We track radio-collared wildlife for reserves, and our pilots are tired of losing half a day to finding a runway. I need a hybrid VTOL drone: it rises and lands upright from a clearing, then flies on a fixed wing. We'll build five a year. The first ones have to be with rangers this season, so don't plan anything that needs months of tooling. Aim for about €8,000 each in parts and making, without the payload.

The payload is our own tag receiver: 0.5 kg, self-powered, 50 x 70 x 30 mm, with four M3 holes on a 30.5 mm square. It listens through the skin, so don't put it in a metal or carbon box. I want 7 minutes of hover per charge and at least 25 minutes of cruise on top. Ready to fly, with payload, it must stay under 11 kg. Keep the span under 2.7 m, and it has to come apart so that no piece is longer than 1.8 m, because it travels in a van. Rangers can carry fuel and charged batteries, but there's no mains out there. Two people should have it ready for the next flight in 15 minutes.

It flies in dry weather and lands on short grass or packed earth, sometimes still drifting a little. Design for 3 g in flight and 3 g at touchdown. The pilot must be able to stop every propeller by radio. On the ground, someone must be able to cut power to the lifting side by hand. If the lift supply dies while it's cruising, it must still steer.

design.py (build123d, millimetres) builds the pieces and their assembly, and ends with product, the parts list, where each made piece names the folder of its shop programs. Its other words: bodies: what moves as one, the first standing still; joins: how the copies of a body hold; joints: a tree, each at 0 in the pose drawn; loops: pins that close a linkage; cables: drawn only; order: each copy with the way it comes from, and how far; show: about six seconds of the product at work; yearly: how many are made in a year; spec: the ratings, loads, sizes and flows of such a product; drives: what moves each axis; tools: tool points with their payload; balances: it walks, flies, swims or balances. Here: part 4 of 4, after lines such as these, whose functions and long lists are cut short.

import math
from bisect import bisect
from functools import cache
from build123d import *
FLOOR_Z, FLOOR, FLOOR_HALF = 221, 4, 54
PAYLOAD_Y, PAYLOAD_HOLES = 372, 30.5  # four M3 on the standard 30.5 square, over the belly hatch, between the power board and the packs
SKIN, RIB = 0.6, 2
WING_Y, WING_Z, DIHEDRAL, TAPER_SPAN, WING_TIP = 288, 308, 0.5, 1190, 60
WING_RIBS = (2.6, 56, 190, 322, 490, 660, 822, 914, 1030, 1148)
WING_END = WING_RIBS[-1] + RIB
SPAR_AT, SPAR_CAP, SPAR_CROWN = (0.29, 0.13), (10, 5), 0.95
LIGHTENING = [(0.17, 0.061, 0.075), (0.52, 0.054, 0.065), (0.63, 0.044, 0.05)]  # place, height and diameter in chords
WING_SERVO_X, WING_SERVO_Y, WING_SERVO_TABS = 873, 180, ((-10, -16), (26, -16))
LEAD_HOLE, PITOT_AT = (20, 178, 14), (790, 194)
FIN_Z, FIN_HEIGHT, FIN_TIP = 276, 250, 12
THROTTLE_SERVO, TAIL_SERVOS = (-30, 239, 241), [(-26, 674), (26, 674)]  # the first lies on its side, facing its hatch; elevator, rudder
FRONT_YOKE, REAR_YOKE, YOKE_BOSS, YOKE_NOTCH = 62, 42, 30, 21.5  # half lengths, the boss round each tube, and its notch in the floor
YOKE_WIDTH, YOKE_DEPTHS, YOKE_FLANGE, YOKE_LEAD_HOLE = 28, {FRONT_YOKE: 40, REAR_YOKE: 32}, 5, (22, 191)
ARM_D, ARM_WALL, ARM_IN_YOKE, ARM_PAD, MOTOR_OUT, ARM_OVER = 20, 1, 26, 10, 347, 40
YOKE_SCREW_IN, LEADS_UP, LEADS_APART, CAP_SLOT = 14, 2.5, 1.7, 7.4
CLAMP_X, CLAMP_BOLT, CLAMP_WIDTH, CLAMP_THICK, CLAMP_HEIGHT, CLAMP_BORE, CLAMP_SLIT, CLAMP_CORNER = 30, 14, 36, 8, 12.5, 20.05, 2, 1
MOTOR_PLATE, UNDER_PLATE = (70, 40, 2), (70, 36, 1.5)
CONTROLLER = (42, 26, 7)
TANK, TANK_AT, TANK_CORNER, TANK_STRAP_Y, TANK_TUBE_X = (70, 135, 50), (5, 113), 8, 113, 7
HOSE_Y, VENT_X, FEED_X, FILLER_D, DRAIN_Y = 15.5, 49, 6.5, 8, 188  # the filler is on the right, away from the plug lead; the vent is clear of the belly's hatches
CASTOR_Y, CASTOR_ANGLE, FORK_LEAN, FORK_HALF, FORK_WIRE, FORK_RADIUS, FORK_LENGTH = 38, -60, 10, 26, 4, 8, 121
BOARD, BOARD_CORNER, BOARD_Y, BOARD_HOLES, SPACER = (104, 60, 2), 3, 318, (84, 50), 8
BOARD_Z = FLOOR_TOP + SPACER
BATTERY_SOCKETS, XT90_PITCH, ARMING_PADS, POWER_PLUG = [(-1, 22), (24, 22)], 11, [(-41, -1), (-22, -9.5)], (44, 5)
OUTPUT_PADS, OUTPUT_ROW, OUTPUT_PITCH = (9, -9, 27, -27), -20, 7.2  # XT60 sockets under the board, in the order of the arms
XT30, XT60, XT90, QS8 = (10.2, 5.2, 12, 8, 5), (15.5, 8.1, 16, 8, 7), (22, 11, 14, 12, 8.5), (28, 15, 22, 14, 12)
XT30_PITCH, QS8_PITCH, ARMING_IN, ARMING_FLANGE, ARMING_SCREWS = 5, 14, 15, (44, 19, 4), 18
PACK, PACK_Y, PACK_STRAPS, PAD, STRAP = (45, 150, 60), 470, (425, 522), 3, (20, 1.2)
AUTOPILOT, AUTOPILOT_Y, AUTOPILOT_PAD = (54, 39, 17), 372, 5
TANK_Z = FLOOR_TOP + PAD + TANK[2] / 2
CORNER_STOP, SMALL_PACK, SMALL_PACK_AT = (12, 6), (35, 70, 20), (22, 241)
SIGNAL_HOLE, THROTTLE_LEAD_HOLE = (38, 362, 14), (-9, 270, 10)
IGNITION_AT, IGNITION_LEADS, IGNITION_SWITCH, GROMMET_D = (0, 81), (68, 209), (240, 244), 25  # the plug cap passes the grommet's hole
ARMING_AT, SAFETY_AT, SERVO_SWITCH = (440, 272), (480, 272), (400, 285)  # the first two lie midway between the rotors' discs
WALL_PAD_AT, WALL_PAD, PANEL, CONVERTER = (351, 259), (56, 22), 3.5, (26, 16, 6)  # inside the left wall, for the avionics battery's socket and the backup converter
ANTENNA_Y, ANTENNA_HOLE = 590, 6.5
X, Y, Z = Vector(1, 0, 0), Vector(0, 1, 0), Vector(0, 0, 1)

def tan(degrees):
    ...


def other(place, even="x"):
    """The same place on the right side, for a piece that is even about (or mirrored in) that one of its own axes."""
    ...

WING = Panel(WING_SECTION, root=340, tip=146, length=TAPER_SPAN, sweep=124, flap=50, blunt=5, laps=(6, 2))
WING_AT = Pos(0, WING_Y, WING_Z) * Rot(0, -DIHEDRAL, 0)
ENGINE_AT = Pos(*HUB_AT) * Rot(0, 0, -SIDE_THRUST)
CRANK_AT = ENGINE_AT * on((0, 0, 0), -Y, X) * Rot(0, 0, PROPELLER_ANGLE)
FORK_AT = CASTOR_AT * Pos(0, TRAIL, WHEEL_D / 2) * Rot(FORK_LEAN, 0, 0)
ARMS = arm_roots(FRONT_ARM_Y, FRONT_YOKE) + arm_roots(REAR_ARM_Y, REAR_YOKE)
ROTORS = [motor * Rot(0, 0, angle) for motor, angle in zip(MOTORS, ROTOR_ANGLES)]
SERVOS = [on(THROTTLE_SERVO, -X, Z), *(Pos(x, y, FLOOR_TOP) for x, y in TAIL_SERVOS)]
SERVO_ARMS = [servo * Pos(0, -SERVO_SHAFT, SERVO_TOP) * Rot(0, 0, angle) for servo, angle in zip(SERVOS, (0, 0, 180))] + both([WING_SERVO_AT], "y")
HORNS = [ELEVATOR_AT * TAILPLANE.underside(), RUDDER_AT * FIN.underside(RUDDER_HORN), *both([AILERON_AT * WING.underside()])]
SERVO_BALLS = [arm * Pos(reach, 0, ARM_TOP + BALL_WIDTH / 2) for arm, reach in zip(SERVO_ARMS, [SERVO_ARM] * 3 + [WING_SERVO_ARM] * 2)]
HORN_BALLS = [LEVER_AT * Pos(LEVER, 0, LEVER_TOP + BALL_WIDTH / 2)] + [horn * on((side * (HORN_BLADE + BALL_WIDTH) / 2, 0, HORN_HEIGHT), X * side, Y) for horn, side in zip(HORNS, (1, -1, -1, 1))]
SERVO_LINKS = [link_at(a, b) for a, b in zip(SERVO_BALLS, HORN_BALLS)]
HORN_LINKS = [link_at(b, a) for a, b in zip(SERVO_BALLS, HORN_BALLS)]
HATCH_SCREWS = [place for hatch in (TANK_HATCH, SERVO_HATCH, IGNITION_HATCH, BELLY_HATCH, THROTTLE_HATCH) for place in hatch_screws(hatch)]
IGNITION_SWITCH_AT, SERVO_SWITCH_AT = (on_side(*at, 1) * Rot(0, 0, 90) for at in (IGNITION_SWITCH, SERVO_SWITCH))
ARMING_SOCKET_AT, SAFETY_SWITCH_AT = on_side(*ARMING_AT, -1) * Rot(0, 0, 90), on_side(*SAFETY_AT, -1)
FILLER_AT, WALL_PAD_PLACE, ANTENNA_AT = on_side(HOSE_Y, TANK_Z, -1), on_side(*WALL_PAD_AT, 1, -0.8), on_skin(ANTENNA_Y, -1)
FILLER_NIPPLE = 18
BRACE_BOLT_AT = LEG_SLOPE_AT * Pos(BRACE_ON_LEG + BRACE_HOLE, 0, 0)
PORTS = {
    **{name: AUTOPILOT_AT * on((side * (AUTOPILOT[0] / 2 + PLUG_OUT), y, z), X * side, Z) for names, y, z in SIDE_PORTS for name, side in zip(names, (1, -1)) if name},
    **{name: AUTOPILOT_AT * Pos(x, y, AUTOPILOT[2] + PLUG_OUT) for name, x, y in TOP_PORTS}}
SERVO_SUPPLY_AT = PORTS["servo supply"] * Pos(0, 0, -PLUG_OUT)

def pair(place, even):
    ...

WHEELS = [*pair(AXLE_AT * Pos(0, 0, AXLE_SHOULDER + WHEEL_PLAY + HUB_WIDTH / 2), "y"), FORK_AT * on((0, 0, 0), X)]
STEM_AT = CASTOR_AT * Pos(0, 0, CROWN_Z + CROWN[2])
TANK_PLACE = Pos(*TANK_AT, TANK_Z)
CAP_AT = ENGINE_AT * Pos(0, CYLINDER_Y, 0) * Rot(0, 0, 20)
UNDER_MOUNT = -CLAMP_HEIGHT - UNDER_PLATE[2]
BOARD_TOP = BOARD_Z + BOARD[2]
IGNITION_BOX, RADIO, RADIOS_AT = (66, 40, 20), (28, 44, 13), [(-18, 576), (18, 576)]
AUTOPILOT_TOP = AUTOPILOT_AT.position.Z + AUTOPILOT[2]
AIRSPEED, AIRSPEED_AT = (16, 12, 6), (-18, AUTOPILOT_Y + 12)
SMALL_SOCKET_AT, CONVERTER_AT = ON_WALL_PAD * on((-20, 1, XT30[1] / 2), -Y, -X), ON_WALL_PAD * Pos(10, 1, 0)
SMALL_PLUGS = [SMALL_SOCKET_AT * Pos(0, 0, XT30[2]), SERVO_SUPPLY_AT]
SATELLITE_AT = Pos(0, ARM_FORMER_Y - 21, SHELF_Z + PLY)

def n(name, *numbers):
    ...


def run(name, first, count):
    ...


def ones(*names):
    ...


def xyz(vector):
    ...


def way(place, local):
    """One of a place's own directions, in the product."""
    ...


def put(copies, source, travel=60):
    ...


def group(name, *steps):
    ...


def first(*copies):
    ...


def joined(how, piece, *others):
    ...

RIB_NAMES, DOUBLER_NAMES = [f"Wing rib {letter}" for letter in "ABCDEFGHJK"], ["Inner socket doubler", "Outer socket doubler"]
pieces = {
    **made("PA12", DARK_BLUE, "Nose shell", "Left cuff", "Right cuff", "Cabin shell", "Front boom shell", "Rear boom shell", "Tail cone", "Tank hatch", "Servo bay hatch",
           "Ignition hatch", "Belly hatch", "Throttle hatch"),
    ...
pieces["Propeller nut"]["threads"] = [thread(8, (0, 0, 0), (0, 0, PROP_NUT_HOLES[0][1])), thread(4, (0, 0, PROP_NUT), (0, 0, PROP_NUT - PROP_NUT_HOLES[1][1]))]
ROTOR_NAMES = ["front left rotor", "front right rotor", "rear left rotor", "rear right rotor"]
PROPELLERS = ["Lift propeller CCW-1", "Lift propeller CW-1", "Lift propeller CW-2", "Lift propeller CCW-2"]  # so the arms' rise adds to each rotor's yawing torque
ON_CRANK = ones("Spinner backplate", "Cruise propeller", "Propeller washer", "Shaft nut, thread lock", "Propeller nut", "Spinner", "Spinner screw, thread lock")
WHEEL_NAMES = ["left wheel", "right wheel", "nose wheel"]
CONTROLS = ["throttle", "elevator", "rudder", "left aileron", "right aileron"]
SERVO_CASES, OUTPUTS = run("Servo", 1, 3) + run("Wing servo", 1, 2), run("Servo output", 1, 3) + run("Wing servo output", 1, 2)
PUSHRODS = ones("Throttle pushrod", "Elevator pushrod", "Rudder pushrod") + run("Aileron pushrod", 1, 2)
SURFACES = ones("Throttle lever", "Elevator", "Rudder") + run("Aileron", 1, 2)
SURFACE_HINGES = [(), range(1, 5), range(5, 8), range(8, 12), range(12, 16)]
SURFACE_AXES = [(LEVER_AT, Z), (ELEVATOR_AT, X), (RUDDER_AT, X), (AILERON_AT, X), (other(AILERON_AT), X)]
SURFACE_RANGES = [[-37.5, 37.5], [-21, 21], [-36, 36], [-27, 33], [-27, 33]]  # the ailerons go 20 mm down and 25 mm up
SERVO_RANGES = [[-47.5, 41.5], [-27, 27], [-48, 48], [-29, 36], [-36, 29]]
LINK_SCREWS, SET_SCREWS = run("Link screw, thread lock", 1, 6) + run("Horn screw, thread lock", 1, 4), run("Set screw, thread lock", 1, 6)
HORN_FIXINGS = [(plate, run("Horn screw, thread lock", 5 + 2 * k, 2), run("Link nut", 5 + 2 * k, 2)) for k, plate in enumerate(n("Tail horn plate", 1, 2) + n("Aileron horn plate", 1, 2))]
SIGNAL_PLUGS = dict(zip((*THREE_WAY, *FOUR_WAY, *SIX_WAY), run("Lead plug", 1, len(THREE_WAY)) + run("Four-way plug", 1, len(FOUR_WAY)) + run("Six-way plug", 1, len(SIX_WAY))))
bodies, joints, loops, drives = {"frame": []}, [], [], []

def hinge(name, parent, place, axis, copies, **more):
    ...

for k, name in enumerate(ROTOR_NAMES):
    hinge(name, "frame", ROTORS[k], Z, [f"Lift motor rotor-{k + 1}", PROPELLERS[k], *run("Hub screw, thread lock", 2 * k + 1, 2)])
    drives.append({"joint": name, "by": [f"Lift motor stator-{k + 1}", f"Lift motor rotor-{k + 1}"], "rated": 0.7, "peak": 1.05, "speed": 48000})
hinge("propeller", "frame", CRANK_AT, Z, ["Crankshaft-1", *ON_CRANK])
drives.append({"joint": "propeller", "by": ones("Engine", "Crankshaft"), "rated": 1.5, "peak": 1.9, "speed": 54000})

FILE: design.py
for k, name in enumerate(CONTROLS):
    hinge(f"{name} servo", "frame", SERVO_ARMS[k], Z, [OUTPUTS[k], f"Link ball-{k + 1}", LINK_SCREWS[k]], range=SERVO_RANGES[k])
    drives.append({"joint": f"{name} servo", "by": [SERVO_CASES[k], OUTPUTS[k]], "rated": 0.6, "peak": 1.1 if k < 3 else 1.0, "speed": 375})
    plate, screws, nuts = HORN_FIXINGS[k - 1]
    fitted = [f"Horn-{k}", plate, *screws, *nuts, f"Link nut-{k}", *n("Hinge tongue", *SURFACE_HINGES[k])] if k else []
    hinge(name, "frame", *SURFACE_AXES[k], [SURFACES[k], f"Link ball-{k + 6}", LINK_SCREWS[k + 5], *fitted], range=SURFACE_RANGES[k])
    bodies[f"{name} rod"] = [PUSHRODS[k], *n("Link socket", k + 1, k + 6), *n("Jam nut", k + 1, k + 6)]
    joints.append({"name": f"{name} rod", "type": "ball", "on": f"{name} servo", "moves": f"{name} rod", "at": xyz(SERVO_BALLS[k].position), "axis": xyz(way(SERVO_BALLS[k], Z))})
    loops.append({"between": [f"{name} rod", name], "type": "ball", "at": xyz(HORN_BALLS[k].position), "axis": xyz(way(HORN_BALLS[k], Z))})
hinge("castor", "frame", STEM_AT, Z, [*ones("Castor stem", "Stem clip", "Fork crown", "Axle sleeve"), *n("Fork wire", 1, 2), *n("Wheel collar", 3, 4), *SET_SCREWS[2:]])
for k, name in enumerate(WHEEL_NAMES):
    hinge(name, "castor" if k == 2 else "frame", WHEELS[k], Z, [f"Wheel hub-{k + 1}", f"Tyre-{k + 1}"])

# What holds together
# Glue is filled epoxy, but the radios, sensors, autopilot, converter, ignition module and speed controllers stick on double-sided tape, and can be peeled off
SHELLS = ones("Nose shell", "Cabin shell", "Front boom shell", "Rear boom shell", "Tail cone")
FIN_RIB_COPIES, GEAR_FORMERS = ones("Fin rib A", "Fin rib B", "Fin rib C"), ones("Front gear former", "Rear gear former")
joins = [
    *[[a, b, "glue"] for a, b in zip(SHELLS, SHELLS[1:])],
    *joined("glue", "Floor-1", *n("Longeron", 1, 2), *run("Corner stop", 1, 12), *run("Servo rail", 1, 4), *ones("Firewall", "Tank former", "Servo plate", "Wing former", "Cabin former", "Arm former", "Tank pad", "Battery pad",
                                                           "Radio receiver", "Telemetry radio", "Ignition module"), *run("Autopilot pad", 1, 4)),
    *joined("glue", "Nose shell-1", *ones("Firewall", "Tank former", "Wing former", "Left cuff", "Right cuff", "Fuel filler")), ["Servo plate-1", "Tank former-1", "glue"],
    *joined("glue", "Cabin shell-1", *ones("Gear plate", "Wing bolt plate", "Cabin former", "Safety switch", "Avionics socket", "Backup converter", "Telemetry antenna")),
    *[join for former in GEAR_FORMERS for join in joined("glue", former, *ones("Gear plate", "Floor", "Cabin shell"))], *joined("glue", "Wing bolt plate-1", "Cabin former-1"),
    *joined("glue", "Arm former-1", *ones("Front boom shell", "Shelf")), *joined("glue", "Shelf-1", "Satellite receiver-1"),
    ["Boom former-1", "Rear boom shell-1", "glue"], ["Tail former-1", "Tail cone-1", "glue"], *joined("glue", "Autopilot-1", *run("Autopilot pad", 1, 4), "Airspeed sensor-1"),
    *joined("press", "Firewall-1", *run("T-nut M4", 1, 4)), *joined("press", "Gear plate-1", *run("T-nut M4", 5, 4)), *joined("press", "Wing bolt plate-1", *n("Wing T-nut", 1, 2)),
    *joined("press", "Floor-1", *run("Payload T-nut", 1, 4)),
    *joined("press", "Front yoke-1", *run("Insert", 1, 4), *run("Insert", 9, 4)), *joined("press", "Rear yoke-1", *run("Insert", 5, 4), *run("Insert", 13, 4)),
    *joined("snap", "Nose shell-1", *ones("Ignition switch", "Grommet")), ["Servo switch-1", "Cabin shell-1", "snap"], ["Arming plug-1", "Arming socket-1", "press"], ["Current sensor-1", "Power board-1", "solder"],
    ["Tank strap-1", "Fuel tank-1", "tie"], ["Small strap-1", "Avionics battery-1", "tie"], *joined("press", "Autopilot-1", *SIGNAL_PLUGS.values(), "Avionics plug-2"),
    ["Avionics plug-1", "Avionics socket-1", "press"], ["Tank stopper-1", "Fuel tank-1", "press"],
    *[join for k in range(1, 5) for join in ([f"Arm socket-{k}", "Power board-1", "solder"], [f"Arm plug-{k}", f"Arm socket-{k}", "press"], [f"Arm collar-{k}", f"Arm tube-{k}", "clamp"])],
    *[[f"Tube cap-{k}", f"Arm tube-{k}", "glue"] for k in range(1, 5)],
    *[join for k in (1, 2) for join in joined("tie", f"Battery strap-{k}", *n("Lift battery", 1, 2))],
    *[join for k in (1, 2) for join in ([f"Battery socket-{k}", "Power board-1", "solder"], [f"Battery plug-{k}", f"Battery socket-{k}", "press"])],
    *[[f"Speed controller-{k}", f"Under plate-{k}", "glue"] for k in range(1, 5)],
    *[[f"Tube clamp-{k + 1}", f"Arm tube-{k // 2 + 1}", "clamp"] for k in range(8)],
    *joined("press", "Fork crown-1", "Castor stem-1"),
    *[join for rib in run("Tailplane rib", 1, 6) for join in joined("glue", rib, *ones("Tailplane leading edge", "Tailplane spar", "Tailplane rear spar", "Upper tailplane skin", "Lower tailplane skin"))],
    *[join for rib in FIN_RIB_COPIES for join in joined("glue", rib, *ones("Fin spar", "Fin post", "Left fin skin", "Right fin skin"))],
    *joined("glue", "Tailplane leading edge-1", *ones("Upper tailplane skin", "Lower tailplane skin")), *joined("glue", "Fin leading edge-1", *ones("Left fin skin", "Right fin skin")),
    *joined("glue", "Tailplane rear spar-1", *ones("Upper tailplane skin", "Lower tailplane skin"), *n("Hinge fork", *SURFACE_HINGES[1])),
    *joined("glue", "Fin post-1", *ones("Left fin skin", "Right fin skin"), *n("Hinge fork", *SURFACE_HINGES[2])),
    *joined("glue", "Tail cone-1", *ones("Upper tailplane skin", "Lower tailplane skin", "Fin spar", "Fin rib A")),
    ["Tailplane tip-1", "Tailplane rib-6", "glue"], ["Tailplane tip-2", "Tailplane rib-1", "glue"], ["Fin tip-1", "Fin rib C-1", "glue"],
    *[join for k in range(1, 5) for join in joined("glue", SURFACES[k], *n("Hinge tongue", *SURFACE_HINGES[k]))],
    ["Pitot probe-1", "Right lower wing skin-1", "glue"],
]
for k, side in ((1, "Left"), (2, "Right")):
    ribs, caps, skins = [f"{rib}-{k}" for rib in RIB_NAMES], run("Spar cap", 2 * k - 1, 2), ones(f"{side} lower wing skin", f"{side} upper wing skin")
    joins += [
        *[join for rib in ribs for join in joined("glue", rib, *caps, *skins, f"Wing rear spar-{k}")],
        *joined("glue", f"Wing leading edge-{k}", *skins, *ribs[1:-1]), *joined("glue", f"Wing tongue-{k}", f"Root rib-{k}", ribs[0]),
        *[join for name, rib in zip(DOUBLER_NAMES, ribs[:4:3]) for join in joined("glue", f"{name}-{k}", rib, f"Shear web-{k}", *caps, *skins, f"Joiner socket-{k}")],
        *joined("glue", f"Shear web-{k}", *caps, *ribs), *[[cap, skin, "glue"] for cap, skin in zip(caps, skins)],
        *joined("glue", f"Wing rear spar-{k}", *skins, f"Trailing edge-{k}", f"{side} bolt block-1", *n("Hinge fork", *SURFACE_HINGES[k + 2])),
        *joined("glue", f"Joiner socket-{k}", *ribs[:4], f"Socket cap-{k}"), *joined("glue", ribs[0], f"Root rib-{k}", f"{side} bolt block-1"),
        *joined("glue", skins[0], f"Servo frame-{k}", f"{side} bolt block-1"), [ribs[-1], f"{side} wing tip-1", "glue"]]


# Order of assembly
def link(number, place):
    return [put([f"Link ball-{number}", f"Link socket-{number}"], way(place, Z), 90), put(LINK_SCREWS[number - 1], way(place, Z), 14)]


def far_link(k):
    """Screws the second link onto a pushrod, and bolts it to its horn."""
    axis = way(HORN_BALLS[k], Z)
    return [put([f"Link ball-{k + 6}", f"Link socket-{k + 6}"], -way(HORN_LINKS[k], X), 12), put(LINK_SCREWS[k + 5], axis, 14), put(f"Link nut-{k}", -axis, 5)]


def pushrod(k):
    along = way(SERVO_LINKS[k], X)
    return group(f"{CONTROLS[k]} pushrod", first(PUSHRODS[k]), put(f"Jam nut-{k + 1}", -along, 12), put(f"Jam nut-{k + 6}", along, 12))


def tail_pushrod(k):
    """A long pushrod is threaded through its guides from the tail, and screwed through its nut into the link on its servo."""
    along = way(SERVO_LINKS[k], X)
    return [{"put": [f"Jam nut-{k + 1}"], "path": [xyz(along * 2), [0, 0, 100]]}, put(PUSHRODS[k], along, 700), put(f"Jam nut-{k + 6}", along, 12), *far_link(k)]


def linkage(k):
    """A short pushrod is put together on the bench and laid on its arm and horn."""
    along, axis = way(SERVO_LINKS[k], X), way(SERVO_BALLS[k], Z)
    rod = group(f"{CONTROLS[k]} linkage", first(f"@{CONTROLS[k]} pushrod"), put([f"Link ball-{k + 1}", f"Link socket-{k + 1}"], -along, 12), put([f"Link ball-{k + 6}", f"Link socket-{k + 6}"], along, 12))
    return [pushrod(k), rod, put(f"@{CONTROLS[k]} linkage", axis, 12), put(LINK_SCREWS[k], axis, 14), *far_link(k)[1:]]


def hinged(k):
    """A control surface takes its hinges and its horn, and is pushed into its spar."""
    aft = way(SURFACE_AXES[k][0], Y)
    steps = [put([f"Hinge fork-{h}", f"Hinge tongue-{h}"], -aft, 16) for h in SURFACE_HINGES[k]]
    out, (plate, screws, nuts) = way(HORNS[k - 1], Z), HORN_FIXINGS[k - 1]
    steps += [put(f"Horn-{k}", out, 10), put(plate, -out, 10), put(screws, out, 14), put(nuts, -out, 5)]
    return [group(f"hinged {CONTROLS[k]}", first(SURFACES[k]), *steps), put(f"@hinged {CONTROLS[k]}", aft, 60)]


def wing_half(k, side):
    at = WING_AT if k == 1 else other(WING_AT)
    up, out, level = way(at, Z), way(at, X) * (1 if k == 1 else -1), X * (1 if k == 1 else -1)
    hatch = group(f"{side} aileron servo", first(f"{side} wing hatch-1"), put([f"Wing servo-{k}", f"Wing servo output-{k}"], up, 30), put(run("Short tapping screw", len(HATCH_SCREWS) + 7 + 2 * k, 2), up, 10))
    return group(
        f"{side} wing", first(f"{side} lower wing skin-1"), put([f"Wing leading edge-{k}", f"Spar cap-{2 * k - 1}"], up), put(f"Shear web-{k}", up), put([f"{rib}-{k}" for rib in RIB_NAMES], up),
        put([f"{doubler}-{k}" for doubler in DOUBLER_NAMES], up), put(f"Spar cap-{2 * k}", up),
        put(f"Wing rear spar-{k}", Y), put([f"Servo frame-{k}", f"{side} bolt block-1"], up), put(f"Joiner socket-{k}", -level, 340), put(f"Socket cap-{k}", Z),
        put(f"{side} upper wing skin-1", out, 1200), put(f"Root rib-{k}", -out, 10), put(f"Wing tongue-{k}", -out, 10), put(f"Trailing edge-{k}", Y), put(f"{side} wing tip-1", out), *hinged(k + 2),
        hatch, put(f"@{side} aileron servo", -up, 30), put(run("Short tapping screw", len(HATCH_SCREWS) + 4 * k - 3, 4), -up, 10), *linkage(k + 2), *[put("Pitot probe-1", -up, 20)] * (k == 2))


def lift_arm(k):
    up, out, aside, number = way(ARMS[k], Z), way(ARMS[k], X), way(ARMS[k], Y), k + 1
    motor = group(f"motor {number}", first(f"Lift motor stator-{number}", f"Lift motor rotor-{number}", *run("Lift motor bearing", 2 * k + 1, 2)),
                  put(f"Motor plate-{number}", -up, 10), put(run("Motor screw, thread lock", 4 * k + 1, 4), -up, 10))
    arm = group(
        f"arm {number}", first(f"Arm tube-{number}"), put(f"Arm collar-{number}", -out, 80), put(f"Pinch bolt-{number}", aside, 25), put(f"Lock nut M3-{number}", -aside, 10),
        put(run("Tube clamp", 2 * k + 1, 2), out, 90), put(f"Under plate-{number}", -up, 10), motor, put(f"@motor {number}", up, 20),
        put(run("Clamp bolt", 4 * k + 1, 4), up, 70), put(run("Lock nut M3", 4 * k + 5, 4), -up, 10), put(f"Speed controller-{number}", -up, 15), put(f"Tube cap-{number}", out, 10))
    return [arm, put(f"@arm {number}", out, 50), put(run("Collar screw, thread lock", 2 * k + 1, 2), out, 25)]


def yoke(k, name):
    steps = [put(run("Insert", 4 * k + 1, 4), Z, 10), *[put(run("Insert", 9 + 2 * arm, 2), way(ARMS[arm], X), 10) for arm in (2 * k, 2 * k + 1)]]
    return [group(name, first(f"{name}-1"), *steps), put(f"@{name}", -Z), put(run("Yoke screw, thread lock", 4 * k + 1, 4), Z, 15)]


def servo(k):
    out = way(SERVOS[k], Z)
    return [put([SERVO_CASES[k], OUTPUTS[k]], out, 120), put(run("Long tapping screw", 4 * k + 1, 4), out, 90), *link(k + 1, SERVO_BALLS[k])]


def closed(hatch, k):
    return [put(f"{hatch}-1", way(HATCH_SCREWS[2 * k], Z), 20), *[put(f"Short tapping screw-{j + 1}", way(HATCH_SCREWS[j], Z), 10) for j in (2 * k, 2 * k + 1)]]


def main_leg(k):
    out, number = X * (1 - 2 * k), k + 1
    leg = group(f"leg {number}", first(f"Main leg-{number}"), put(f"Axle-{number}", out, 20), put(f"Lock nut M5-{number}", -out, 15),
                put([f"Wheel hub-{number}", f"Tyre-{number}"], out, 40), put(f"Wheel collar-{number}", out, 15), put(SET_SCREWS[k], Z, 8))
    return [leg, put(f"@leg {number}", -Z), put(run("Mount screw, thread lock", 5 + 2 * k, 2), -Z, 25)]


FORWARD, AXLE_WAY, FORK_WAY = way(CRANK_AT, Z), way(FORK_AT, X), way(FORK_AT, Z)
BRACE_WAYS = [way(place, Z) for place in pair(BRACE_BOLT_AT, "y")]
order = [
    first("Floor-1"), put(n("Longeron", 1, 2), -Z), put(run("Corner stop", 9, 4), Z), put("Wing former-1", -Y, 300), put("Tank former-1", -Y, 220),
    put(run("Corner stop", 1, 8), Z), put("Servo plate-1", Z), *yoke(0, "Front yoke"),
    put("Tank pad-1", Z), put(run("Payload T-nut", 1, 4), Z, 10), put(run("Board standoff", 1, 4), Z, 20), put(run("Lock nut M3", 27, 4), -Z, 10),
    group("board", first("Power board-1"), put([*n("Battery socket", 1, 2), "Current sensor-1"], Z, 20), put(run("Arm socket", 1, 4), -Z, 20)), put("@board", Z, 90),
    put(run("Board screw, thread lock", 1, 4), Z, 25), put(ones("Radio receiver", "Telemetry radio"), Z),
    group("cabin", first("Cabin shell-1"), put(ones("Avionics socket", "Backup converter"), -X, 30), {"put": ["Cabin former-1"], "path": [[0, -100, 0], [0, 0, 4], [0, -220, 0]]},
          group("wing mount", first("Wing bolt plate-1"), put(n("Wing T-nut", 1, 2), -Z, 10)), put("@wing mount", -Y, 320),
          group("gear mount", first("Gear plate-1"), put(run("T-nut M4", 5, 4), Z, 10)), put("@gear mount", Z, 160),
          *[{"put": [former], "path": [[0, 0, 1.5], [0, -200, 0]]} for former in GEAR_FORMERS[::-1]]),
    put("@cabin", Y, 500), put(run("Servo rail", 1, 4), -Z, 10), *yoke(1, "Rear yoke"),
    group("rear former", first("Arm former-1"), put("Shelf-1", -Y, 10), put("Satellite receiver-1", Z, 30)), put("@rear former", Y, 80), put("Front boom shell-1", Y, 200),
    group("rear boom", first("Rear boom shell-1"), put("Boom former-1", -Y, 110)), put("@rear boom", Y, 20),
    group("tailplane", first("Tailplane spar-1"), put(n("Tailplane rib", 4, 5, 6), X, 400), put(n("Tailplane rib", 1, 2, 3), -X, 400), put("Tailplane rear spar-1", Y),
          put("Tailplane leading edge-1", -Y), put("Lower tailplane skin-1", -Z), put("Upper tailplane skin-1", X, 740)),
    group("fin", first("Fin spar-1"), put(FIN_RIB_COPIES, Z, 260), put("Fin post-1", Y), put("Fin leading edge-1", X), put("Left fin skin-1", X), put("Right fin skin-1", Z, 260), put("Fin tip-1", Z, 20)),
    group("tail cone", first("Tail cone-1"), put("Tail former-1", -Y, 80)), put("@tail cone", Y, 20), put("@tailplane", X, 420), put("Tailplane tip-1", X), put("Tailplane tip-2", -X), put("@fin", Z), *hinged(1), *hinged(2),
    put("Nose shell-1", -Y, 330), put("Left cuff-1", (1, 0, 0.2)), put("Right cuff-1", (-1, 0, 0.2)), put("Ignition switch-1", way(IGNITION_SWITCH_AT, Z), 25), put("Fuel filler-1", way(FILLER_AT, Z), 25),
    *servo(0), pushrod(0), put("@throttle pushrod", way(SERVO_LINKS[0], X), 260),
    put("Ignition module-1", -Z), put("Grommet-1", X, 15), *closed("Ignition hatch", 2),
    group("nose fork", first("Axle sleeve-1"), put(["Wheel hub-3", "Tyre-3"], AXLE_WAY, 30), put("Wheel collar-3", AXLE_WAY, 10), put("Wheel collar-4", -AXLE_WAY, 10),
          put("Fork wire-1", AXLE_WAY, 20), put("Fork wire-2", -AXLE_WAY, 20), put(SET_SCREWS[4:], -FORK_WAY, 8),
          group("crown", first("Fork crown-1"), put("Castor stem-1", Z, 20)), put("@crown", FORK_WAY, 20), put(SET_SCREWS[2], AXLE_WAY, 8), put(SET_SCREWS[3], -AXLE_WAY, 8)),
    group("front bulkhead", first("Firewall-1"), put(run("T-nut M4", 1, 4), Y, 10), put("Nose gear block-1", Y, 30), put(run("Firewall washer", 1, 4), -Y, 10),
          put(run("Button screw M3x20", 1, 4), -Y, 25), put(run("Lock nut M3", 23, 4), Y, 10), put("@nose fork", -Z), put("Stem clip-1", -AXLE_WAY, 6)),
    put("@front bulkhead", -Y, 80), put(["Link ball-6", "Link socket-6"], -way(HORN_LINKS[0], X), 12),
    *main_leg(0), *main_leg(1), put("Gear brace-1", -Z, 30),
    *[step for k in (0, 1) for step in (put(f"Button screw M3x12-{1 + k}", BRACE_WAYS[k], 15), put(f"Lock nut M3-{21 + k}", -BRACE_WAYS[k], 10))],
    put(ones("Left engine beam", "Right engine beam"), -Y, 40), put(run("Mount screw, thread lock", 1, 4), -Y, 25),
    put([*ones("Engine", "Crankshaft", "Throttle lever", "Spark plug cap"), *n("Crank bearing", 1, 2)], FORWARD, 100), put(run("Engine bolt", 1, 4), -Z, 30), put(run("Lock nut M4", 1, 4), Z, 7),
    put(LINK_SCREWS[5], Z, 14), put("Silencer-1", -way(ENGINE_AT, X), 20), put(n("Silencer screw, thread lock", 1, 2), -way(ENGINE_AT, X)),
    put(ones("Fuel tank", "Tank stopper"), Z, 100), {"put": ["Tank strap-1"], "in_place": "tied"},
    *[step for k in range(4) for step in lift_arm(k)], {"put": run("Arm plug", 1, 4), "path": [[0, 0, -10], [0, 80, 0], [0, 0, -50]]},
    *[step for k in (1, 2) for step in (*servo(k), *tail_pushrod(k))], put("Servo switch-1", way(SERVO_SWITCH_AT, Z), 25),
    {"put": ["Arming socket-1"], "path": [xyz(way(ARMING_SOCKET_AT, Z) * -30), [0, 0, 100]]}, put(n("Socket screw, thread lock", 1, 2), way(ARMING_SOCKET_AT, Z), 15),
    put("Safety switch-1", way(SAFETY_SWITCH_AT, Z), 25), put("Telemetry antenna-1", way(ANTENNA_AT, Z), 15),
    put([*run("Autopilot pad", 1, 4), "Battery pad-1"], Z, 100), put("Autopilot-1", Z, 100), put("Airspeed sensor-1", Z, 100),
    *[put(plug, way(PORTS[port], Z), 10) for port, plug in SIGNAL_PLUGS.items()], put("Avionics plug-2", X, 10), put("Lift battery-1", Z, 100), put("Lift battery-2", Z, 100),
    {"put": ["Avionics battery-1"], "path": [[0, 0, 40], [0, 112, 0], [0, 0, 90]]}, {"put": ["Small strap-1"], "in_place": "tied"}, put("Avionics plug-1", Z, 10),
    {"put": n("Battery strap", 1, 2), "in_place": "tied"}, put(n("Battery plug", 1, 2), Z, 70), *closed("Tank hatch", 0), *closed("Servo bay hatch", 1), *closed("Belly hatch", 3), *closed("Throttle hatch", 4),
    wing_half(1, "Left"), wing_half(2, "Right"), group("wing", first("@Left wing"), put("Wing joiner-1", -X, 340), put("@Right wing", -X, 340)),
    {"put": ["@wing"], "path": [[0, 40, 0], [0, 0, 60]]}, put(n("Wing bolt", 1, 2), Z, 30),
    *[step for k in range(4) for step in ({"put": [PROPELLERS[k]], "from": xyz(way(ROTORS[k], Z)), "travel": 8}, put(run("Hub screw, thread lock", 2 * k + 1, 2), way(ROTORS[k], Z), 12))],
    *[put(copy, FORWARD) for copy in ON_CRANK], put("Arming plug-1", way(ARMING_SOCKET_AT, Z), 25),
]


# Leads and hoses
RED, DARK, RIBBON, HOSE = "red rubber", "black rubber", "#6b4a2c plastic", "#d9c24a plastic"
TWIST = 65  # the length of one turn of an arm's pair


def lead(d, finish, *corners, easy=0):
    """A lead that runs straight between its corners and rounds each at a little over three diameters, or over that share of the shorter run beside it."""
    points = [Vector(getattr(corner, "position", corner)) for corner in corners]
    ways = [(b - a).normalized() for a, b in zip(points, points[1:])]
    through = [(points[0], ways[0])]
    for before, corner, after, a, b in zip(points, points[1:], points[2:], ways, ways[1:]):
        reach = max(3.1 * d * tan(a.get_angle(b) / 2), d, easy * min((corner - before).length, (after - corner).length))
        through += [(corner - a * reach, a), (corner + b * reach, b)]
    through.append((points[-1], ways[-1]))
    return {"d": d, "finish": finish, "through": [["frame", xyz(p), xyz(w)] for p, w in through]}


def servo_lead(*corners):
    """Minus, plus and signal, side by side."""
    def shifted(point, direction, step):
        aside, direction = Vector(step, step, step), Vector(direction)
        return xyz(Vector(point) + aside - direction * aside.dot(direction))

    middle = lead(3, None, *corners)["through"]
    return [{"d": 1.2, "finish": finish, "through": [[body, shifted(p, w, step), w] for body, p, w in middle]} for step, finish in ((-0.85, DARK), (0, RED), (0.85, "#e08a1e plastic"))]


def in_arm(k, out, aft, up):
    return (ARMS[k] * Pos(out, aft * (-1) ** k, up)).position


def into(port, out):
    """The last two corners of a lead that comes straight at its plug from so far out."""
    return [PORTS[port] * Pos(0, 0, out), PORTS[port]]


def from_below(port, out, z):
    """The corners from under the floor, up through its hole and into the autopilot's side."""
    above = into(port, out)[0].position
    return [(above.X, above.Y, z), *into(port, out)]


def twisted(start, end, aside):
    """The corners of one wire of a pair that is twisted by whole turns along a straight run."""
    run = end - start
    steps = 6 * round(run.length / TWIST)
    return [start + run * (k / steps) + aside.rotate(Axis((0, 0, 0), run), 60 * k) for k in range(steps + 1)]


def arm_leads(k):
    """The rear pairs pass wide of the payload, and are twisted, so that their field leaves the compass alone."""
    side, front, half = (-1) ** k, k < 2, FRONT_YOKE if k < 2 else REAR_YOKE
    end, under, near = MOTOR_OUT + ARM_OVER, UNDER_MOUNT - CONTROLLER[2] / 2, 1 if k < 2 else -1
    plug_y, plug_z, x = BOARD_Y + OUTPUT_ROW, BOARD_Z - XT60[2] - XT60[3], abs(OUTPUT_PADS[0]) if front else 6
    leads = []
    for outer, finish in ((1, RED), (-1, DARK)):
        pad, off, low = side * (abs(OUTPUT_PADS[k]) + outer * OUTPUT_PITCH / 2), LEADS_APART * outer, plug_z - 10.5
        turn, middle = in_arm(k, x + off - half, off * near, LEADS_UP), in_arm(k, x - half, 0, LEADS_UP)
        if front:
            inward = [(turn.X, 265, low), (turn.X, 225, turn.Z)]
        else:
            inward = [(pad, 315, low), *[(side * (36 + off), y, 196) for y in (345, 424 + off / 2)], (side * (15 + off), 445 + off / 2, 196), (turn.X + side * 4, 455, 204),
                      *twisted(Vector(middle.X, 480, middle.Z), middle - Y * 18, X * (side * off))]
        along = twisted(in_arm(k, x + 18 - half, 0, LEADS_UP), in_arm(k, end - 12, 0, LEADS_UP), Y * (off * near))
        leads.append(lead(3.2, finish, (pad, plug_y, plug_z), (pad, plug_y, low), *inward, turn, *along,
                          *(in_arm(k, out, off * near, up) for out, up in ((end + 13, LEADS_UP), (end + 13, under), (MOTOR_OUT + CONTROLLER[0] / 2, under)))))
    turn = in_arm(k, (16 if front else 13) - half, 0, -LEADS_UP)
    inward = [(side * 36, 270, turn.Z), (turn.X, 255, turn.Z)] if front else [(side * 36, 430, turn.Z), (turn.X + side * 4, 452, turn.Z)]
    leads.append(lead(2, RIBBON, *from_below(f"rotor {k + 1}", 6.6, turn.Z)[::-1], *inward, turn,
                      in_arm(k, end + 8, 0, -LEADS_UP), in_arm(k, end + 8, 6, under), in_arm(k, MOTOR_OUT + CONTROLLER[0] / 2, 6, under)))
    base = CLAMP_HEIGHT + MOTOR_PLATE[2] + 2.8
    return leads + [lead(2.5, DARK, *(in_arm(k, MOTOR_OUT + out, aft, up) for aft, up in ((CONTROLLER[1] / 2, under), (37, under), (37, base), (28, base)))) for out in (-3, 0, 3)]


def to_ignition(x):
    """The corners under the floor, through the tank former and the front yoke, to the ignition module."""
    z = YOKE_LEAD_HOLE[1]
    return [(x, 192, 200), (x, 174, z), (x, 132, z), (x, 112, 208), (x, IGNITION_AT[1] + IGNITION_BOX[1] / 2, 208)]


def from_wing(side, off, *start):
    """The corners from outboard, through the ribs and down through the wing's underside."""
    run = [WING.point(x, *LIGHTENING[1][:2]) + Y * off for x in (WING_RIBS[5] + 60, LEAD_HOLE[0])]
    points = [(WING_AT * Pos(p)).position for p in (*start, *run, (run[-1].X, run[-1].Y, -16))]
    return [Vector(side * p.X, p.Y, p.Z) for p in points]


# The wing's leads lie in loops over the batteries, so that the wing can be lifted to unplug them.
LOOP_Y, LOOP_Z = 530, 292
PACK_FRONT, LEAD_OVER, PLUG_TOP = PACK_Y - PACK[1] / 2, 282, BOARD_TOP + XT90[2] + XT90[3]
ARMING_PINS = sorted([(ARMING_SOCKET_AT * Pos(side * QS8_PITCH / 2, 0, 3 - ARMING_IN)).position - Y * (QS8[1] / 2) for side in (-1, 1)], key=lambda p: -p.Z)
SWITCH_TAGS, SERVO_TAGS = (sorted([(place * Pos(0, y, -14.5)).position for y in (2.4, -2.4)], key=lambda p: -p.Y) for place in (IGNITION_SWITCH_AT, SERVO_SWITCH_AT))
SMALL_PACK_END, TAG_X, TAG_Z, IGNITION_X = SMALL_PACK_AT[1] + SMALL_PACK[1] / 2, SERVO_TAGS[0].X, SERVO_SWITCH[1], SWITCH_TAGS[0].X
# Plus, then minus: on the avionics battery's plug, under its socket, and on the plug of the servo rail
PACK_POLES, SOCKET_POLES, RAIL_POLES = ([(place * Pos(side * XT30_PITCH / 2, 0, z)).position for side in (-1, 1)]
                                        for place, z in ((SMALL_PLUGS[0], XT30[3]), (SMALL_SOCKET_AT, 0), (SERVO_SUPPLY_AT, XT30[3])))
CONVERTER_IN, CONVERTER_OUT = ((CONVERTER_AT * Pos(*at)).position for at in ((CONVERTER[0] / 2, 0, CONVERTER[2] / 2), (6, -2, CONVERTER[2])))
TANK_TUBES = TANK_PLACE * Pos(0, -TANK[1] / 2 - 17, 0)
MODULE_SIDE, (GROMMET_Y, GROMMET_Z) = IGNITION_BOX[0] / 2, IGNITION_LEADS
PLUG_X, PLUG_Y = POWER_PLUG[0], BOARD_Y + POWER_PLUG[1]
SERVO_LEAD = [(WING_SERVO_X - 33, WING_SERVO_Y + 11, 8), (WING_RIBS[6] - 6, WING_SERVO_Y + 9, 10)]

cables = [
    *[each for k in range(4) for each in arm_leads(k)],
    *[lead(5, finish, (start + pole * 4.5, PACK_FRONT, 272), (start + pole * 4.5, PACK_FRONT - 8, 272), (x + pole * XT90_PITCH / 2, BOARD_Y + y + 24, LEAD_OVER),
           (x + pole * XT90_PITCH / 2, BOARD_Y + y, LEAD_OVER), (x + pole * XT90_PITCH / 2, BOARD_Y + y, PLUG_TOP))
      for start, (x, y) in zip((-9, 24), BATTERY_SOCKETS) for pole, finish in ((-1, RED), (1, DARK))],
    *[lead(6, RED, pin, (pin.X, 390, pin.Z), (x, 348, pin.Z), (x, BOARD_Y + y, pin.Z), (x, BOARD_Y + y, BOARD_TOP)) for pin, (x, y) in zip(ARMING_PINS, ARMING_PADS)],
    lead(3, RIBBON, (PLUG_X, PLUG_Y, BOARD_TOP), (PLUG_X, PLUG_Y, 260), (PLUG_X, PORTS["power"].position.Y, 260), *into("power", 10.5)),
    # avionics battery, backup supply and servos
    *[lead(2, finish, (x, SMALL_PACK_END, 241), (x, 284, 241), (x + 14, 298, 264), (pole.X, pole.Y - 18, top), (pole.X, pole.Y, top), pole)
      for finish, pole, x, top in zip((RED, DARK), PACK_POLES, (28, 32), (290, 286))],
    lead(2, RED, SOCKET_POLES[0] - X, (SOCKET_POLES[0].X - 1, SOCKET_POLES[0].Y, 246), (TAG_X, 348, 246), (TAG_X, 360, TAG_Z), SERVO_TAGS[1]),
    lead(2, RED, SERVO_TAGS[0], (TAG_X, 418, TAG_Z), *[(TAG_X, y, RAIL_POLES[0].Z) for y in (418, RAIL_POLES[0].Y)], RAIL_POLES[0]),
    lead(2, DARK, SOCKET_POLES[1] - X, (SOCKET_POLES[1].X - 1, SOCKET_POLES[1].Y, 241), (56, 345, 241), (56, RAIL_POLES[1].Y, RAIL_POLES[1].Z), RAIL_POLES[1]),
    lead(2, RIBBON, SERVO_SUPPLY_AT * Pos(0, 0, XT30[3]), (46, AUTOPILOT_Y, 240), (54, 388, CONVERTER_IN.Z), (CONVERTER_IN.X, 388, CONVERTER_IN.Z), CONVERTER_IN),
    lead(3, RIBBON, CONVERTER_OUT, *into("backup power", 10.5)),
    *servo_lead((THROTTLE_LEAD_HOLE[0], THROTTLE_SERVO[1] + 20, THROTTLE_SERVO[2]), *[(*THROTTLE_LEAD_HOLE[:2], z) for z in (THROTTLE_SERVO[2], 212)],
                *[(-37.5, y, 212) for y in (THROTTLE_LEAD_HOLE[1], 320)], *from_below("throttle", 11.5, 212)),
    *[core for port, (x, y) in zip(("elevator", "rudder"), TAIL_SERVOS)
      for core in servo_lead((x, y - 20, 203), (x, 520, 207), (x, 450, 207), (math.copysign(41, x), 432, 212), *from_below(port, 11.5, 212))],
    *[core for side, port in ((1, "left aileron"), (-1, "right aileron"))
      for core in servo_lead(*from_wing(side, -2.5, *SERVO_LEAD), *[(side * x, y, LOOP_Z) for x, y in ((20, LOOP_Y), (42, LOOP_Y), (42, 410))], *into(port, 42))],
    # sensors and radios
    lead(3, HOSE, *from_wing(-1, 2.5, (*PITOT_AT, 5), (*PITOT_AT, 15.5)), (-12, LOOP_Y, LOOP_Z), (12, LOOP_Y, LOOP_Z), (8, 420, LOOP_Z),
         (AIRSPEED_AT[0] - 2, AIRSPEED_AT[1], LOOP_Z), (AIRSPEED_AT[0] - 2, AIRSPEED_AT[1], AUTOPILOT_TOP + AIRSPEED[2])),
    lead(1.5, RIBBON, *[(AIRSPEED_AT[0] + 5, AIRSPEED_AT[1], AUTOPILOT_TOP + z) for z in (AIRSPEED[2], 12)], *into("airspeed", 9.5)),
    lead(3, DARK, SATELLITE_AT * Pos(0, -19, 5), (0, 720, 277), (30, 625, 272), (30, 595, 272), (52, 560, 250), *into("satellite", 22.5)),
    *[lead(2, RIBBON, (x + side * RADIO[0] / 2, y, 234), (side * 50, y, 234), *into(port, 20.5)) for side, port, (x, y) in zip((-1, 1), ("receiver", "telemetry"), RADIOS_AT)],
    lead(1.8, DARK, (RADIOS_AT[1][0] + RADIO[0] / 2, ANTENNA_Y, 230), (58, ANTENNA_Y, 230), (58, ANTENNA_Y, 205), (45, ANTENNA_Y, 197), ANTENNA_AT * Pos(0, 0, -15), ANTENNA_AT * Pos(0, 0, -6)),
    lead(2, RIBBON, SAFETY_SWITCH_AT * Pos(0, 0, -14), (-51, SAFETY_AT[0], SAFETY_AT[1]), *into("safety", 21.5)),
    # ignition and fuel
    lead(2, RED, SOCKET_POLES[0] + X, (SOCKET_POLES[0].X + 1, SOCKET_POLES[0].Y, 236), (66, 312, 238), *[(50, y, 238) for y in (297, 274)], (IGNITION_X, 258, IGNITION_SWITCH[1]), SWITCH_TAGS[0]),
    lead(2, RED, SWITCH_TAGS[1], *[(IGNITION_X, 216, z) for z in (IGNITION_SWITCH[1], 202)], (YOKE_LEAD_HOLE[0] + 4, 216, 200), *to_ignition(YOKE_LEAD_HOLE[0] + 4)),
    lead(2, DARK, SOCKET_POLES[1] + X, (SOCKET_POLES[1].X + 1, SOCKET_POLES[1].Y, 242), (66, 312, 241.5), *[(46, y, 241.5) for y in (300, 272)], *[(IGNITION_X, y, 232) for y in (250, 220)],
         (IGNITION_X, 220, 202), (YOKE_LEAD_HOLE[0] + 1, 220, 200), *to_ignition(YOKE_LEAD_HOLE[0] + 1)),
    lead(2, RIBBON, *from_below("kill", 11.5, 212)[::-1], *[(37.5, y, 212) for y in (320, 262)], (YOKE_LEAD_HOLE[0] - 2, 232, 200), *to_ignition(YOKE_LEAD_HOLE[0] - 2)),
    lead(4.5, "stainless steel", CAP_AT * Pos(15, 0, 94), CAP_AT * Pos(50, 0, 94), (67, -5, 275), (82, GROMMET_Y + 2, GROMMET_Z), (MODULE_SIDE, GROMMET_Y + 2, GROMMET_Z), easy=0.4),
    lead(3.5, DARK, ENGINE_AT * Pos(21, 20, 6), ENGINE_AT * Pos(35, 20, 6), (74, -68, 234), (73, 0, 244), (80, GROMMET_Y - 3, GROMMET_Z), (MODULE_SIDE, GROMMET_Y - 3, GROMMET_Z), easy=0.38),
    lead(5, HOSE, TANK_TUBES, ENGINE_AT * Pos(8, 125, 21)),
    lead(4, HOSE, TANK_TUBES * Pos(TANK_TUBE_X, 0, 0), (TANK_AT[0] + TANK_TUBE_X, HOSE_Y, TANK_Z), (VENT_X, HOSE_Y, TANK_Z), (VENT_X, HOSE_Y, 166)),
    lead(4, HOSE, TANK_TUBES * Pos(-TANK_TUBE_X, 0, 0), (TANK_AT[0] - TANK_TUBE_X, HOSE_Y - 1, TANK_Z), FILLER_AT * Pos(0, 0, -FILLER_NIPPLE)),
]

SPIN = dict(zip(ROTOR_NAMES, (1, -1, -1, 1)))


def spun(turns, propeller):
    return {**{name: 360 * turns * hand for name, hand in SPIN.items()}, "propeller": 360 * propeller}

def stick_at(share):
    """The wing servos face apart, so the same turn of both raises one aileron and lowers the other."""
    return {f"{name} servo": round(SERVO_RANGES[k][share > 0] * abs(share)) for k, name in enumerate(CONTROLS) if k}


product = {
    "name": "Hybrid VTOL fixed-wing drone (quadplane)",
    "yearly": 5,
    "pieces": pieces,
    "bodies": bodies,
    "joins": joins,
    "joints": joints,
    "loops": loops,
    "drives": drives,
    "balances": True,
    "tools": [{"on": "Floor-1", "at": [0, PAYLOAD_Y, FLOOR_Z], "payload_kg": 0.5}],  # it bolts to four T-nuts over the belly hatch; none is fitted
    # Lift rail, 22.2 V, 70 A in hover and 180 A peak: two LiPo packs > XT90 sockets > the board's Hall current sensor > QS8 arming plug (it cuts all four rotors,
    #   and nothing else) > bus > an XT60 plug and a twisted 14 AWG pair for each arm > 70 A speed controller > three phases to the motor, 45 A peak.
    # 5 V, 1 A: the packs, ahead of the arming plug > the board's fuse and converter > six-way power lead, with the volts and amps signals > autopilot > satellite
    #   receiver, radios, airspeed sensor, safety switch. The backup converter feeds the autopilot's second input from the 6.6 V rail, if the packs fail.
    # 6.6 V, 6 A peak: avionics battery > XT30 plug > servo switch > XT30 plug > the autopilot's servo rail > five servos, and the backup converter;
    #   and > ignition switch > ignition module (0.6 A) > spark plug and Hall sensor. All three batteries are unplugged and taken out to be charged.
    # The stop is the radio's kill switch: it shuts off the speed controllers and opens the ignition's relay. The arming plug is worked with the rotors at rest.
    # Autopilot outputs: 1 and 2 ailerons, 3 elevator, 4 rudder, 5 to 8 speed controllers, 9 throttle, 10 the ignition's kill relay.
    "cables": cables,
    "order": order,
    "show": [
        {"move": {**stick_at(0.9), "castor": -CASTOR_ANGLE}, "seconds": 0.8},
        {"move": stick_at(-0.9), "seconds": 0.8},
        {"move": {**stick_at(0), **spun(4, 1), "throttle servo": -40}, "seconds": 1.4, "steady": True},
        {"move": {**spun(8, 5), "throttle servo": 40}, "seconds": 1.4, "steady": True},
        {"move": {**spun(9, 9), **stick_at(0.6)}, "seconds": 1, "steady": True},
        {"move": {**spun(9, 13), **stick_at(0), "throttle servo": 0}, "seconds": 1, "steady": True}],
    "spec": {
        "grams": 8550, "size": [2 * (WING_END + WING_TIP), None, FIN_Z + FIN_HEIGHT], "volts": 22.2, "watts": 1560, "run_hours": 0.13, "use": "outdoor",
        # A rotor's full thrust, and a wing half's lift at 3 g; in flight they act against the aircraft's mass, not its wheels
        "loads": [{"on": "Motor plate-1", "newtons": 44, "way": [0, 0, 1]}, {"on": "Motor plate-3", "newtons": 44, "way": [0, 0, 1]},
                  {"on": "Spar cap-1", "newtons": 116, "way": [0, 0, 1], "at": xyz((WING_AT * Pos(WING.point(WING_RIBS[4], SPAR_AT[0]) + Z * SKIN)).position)}]},
}
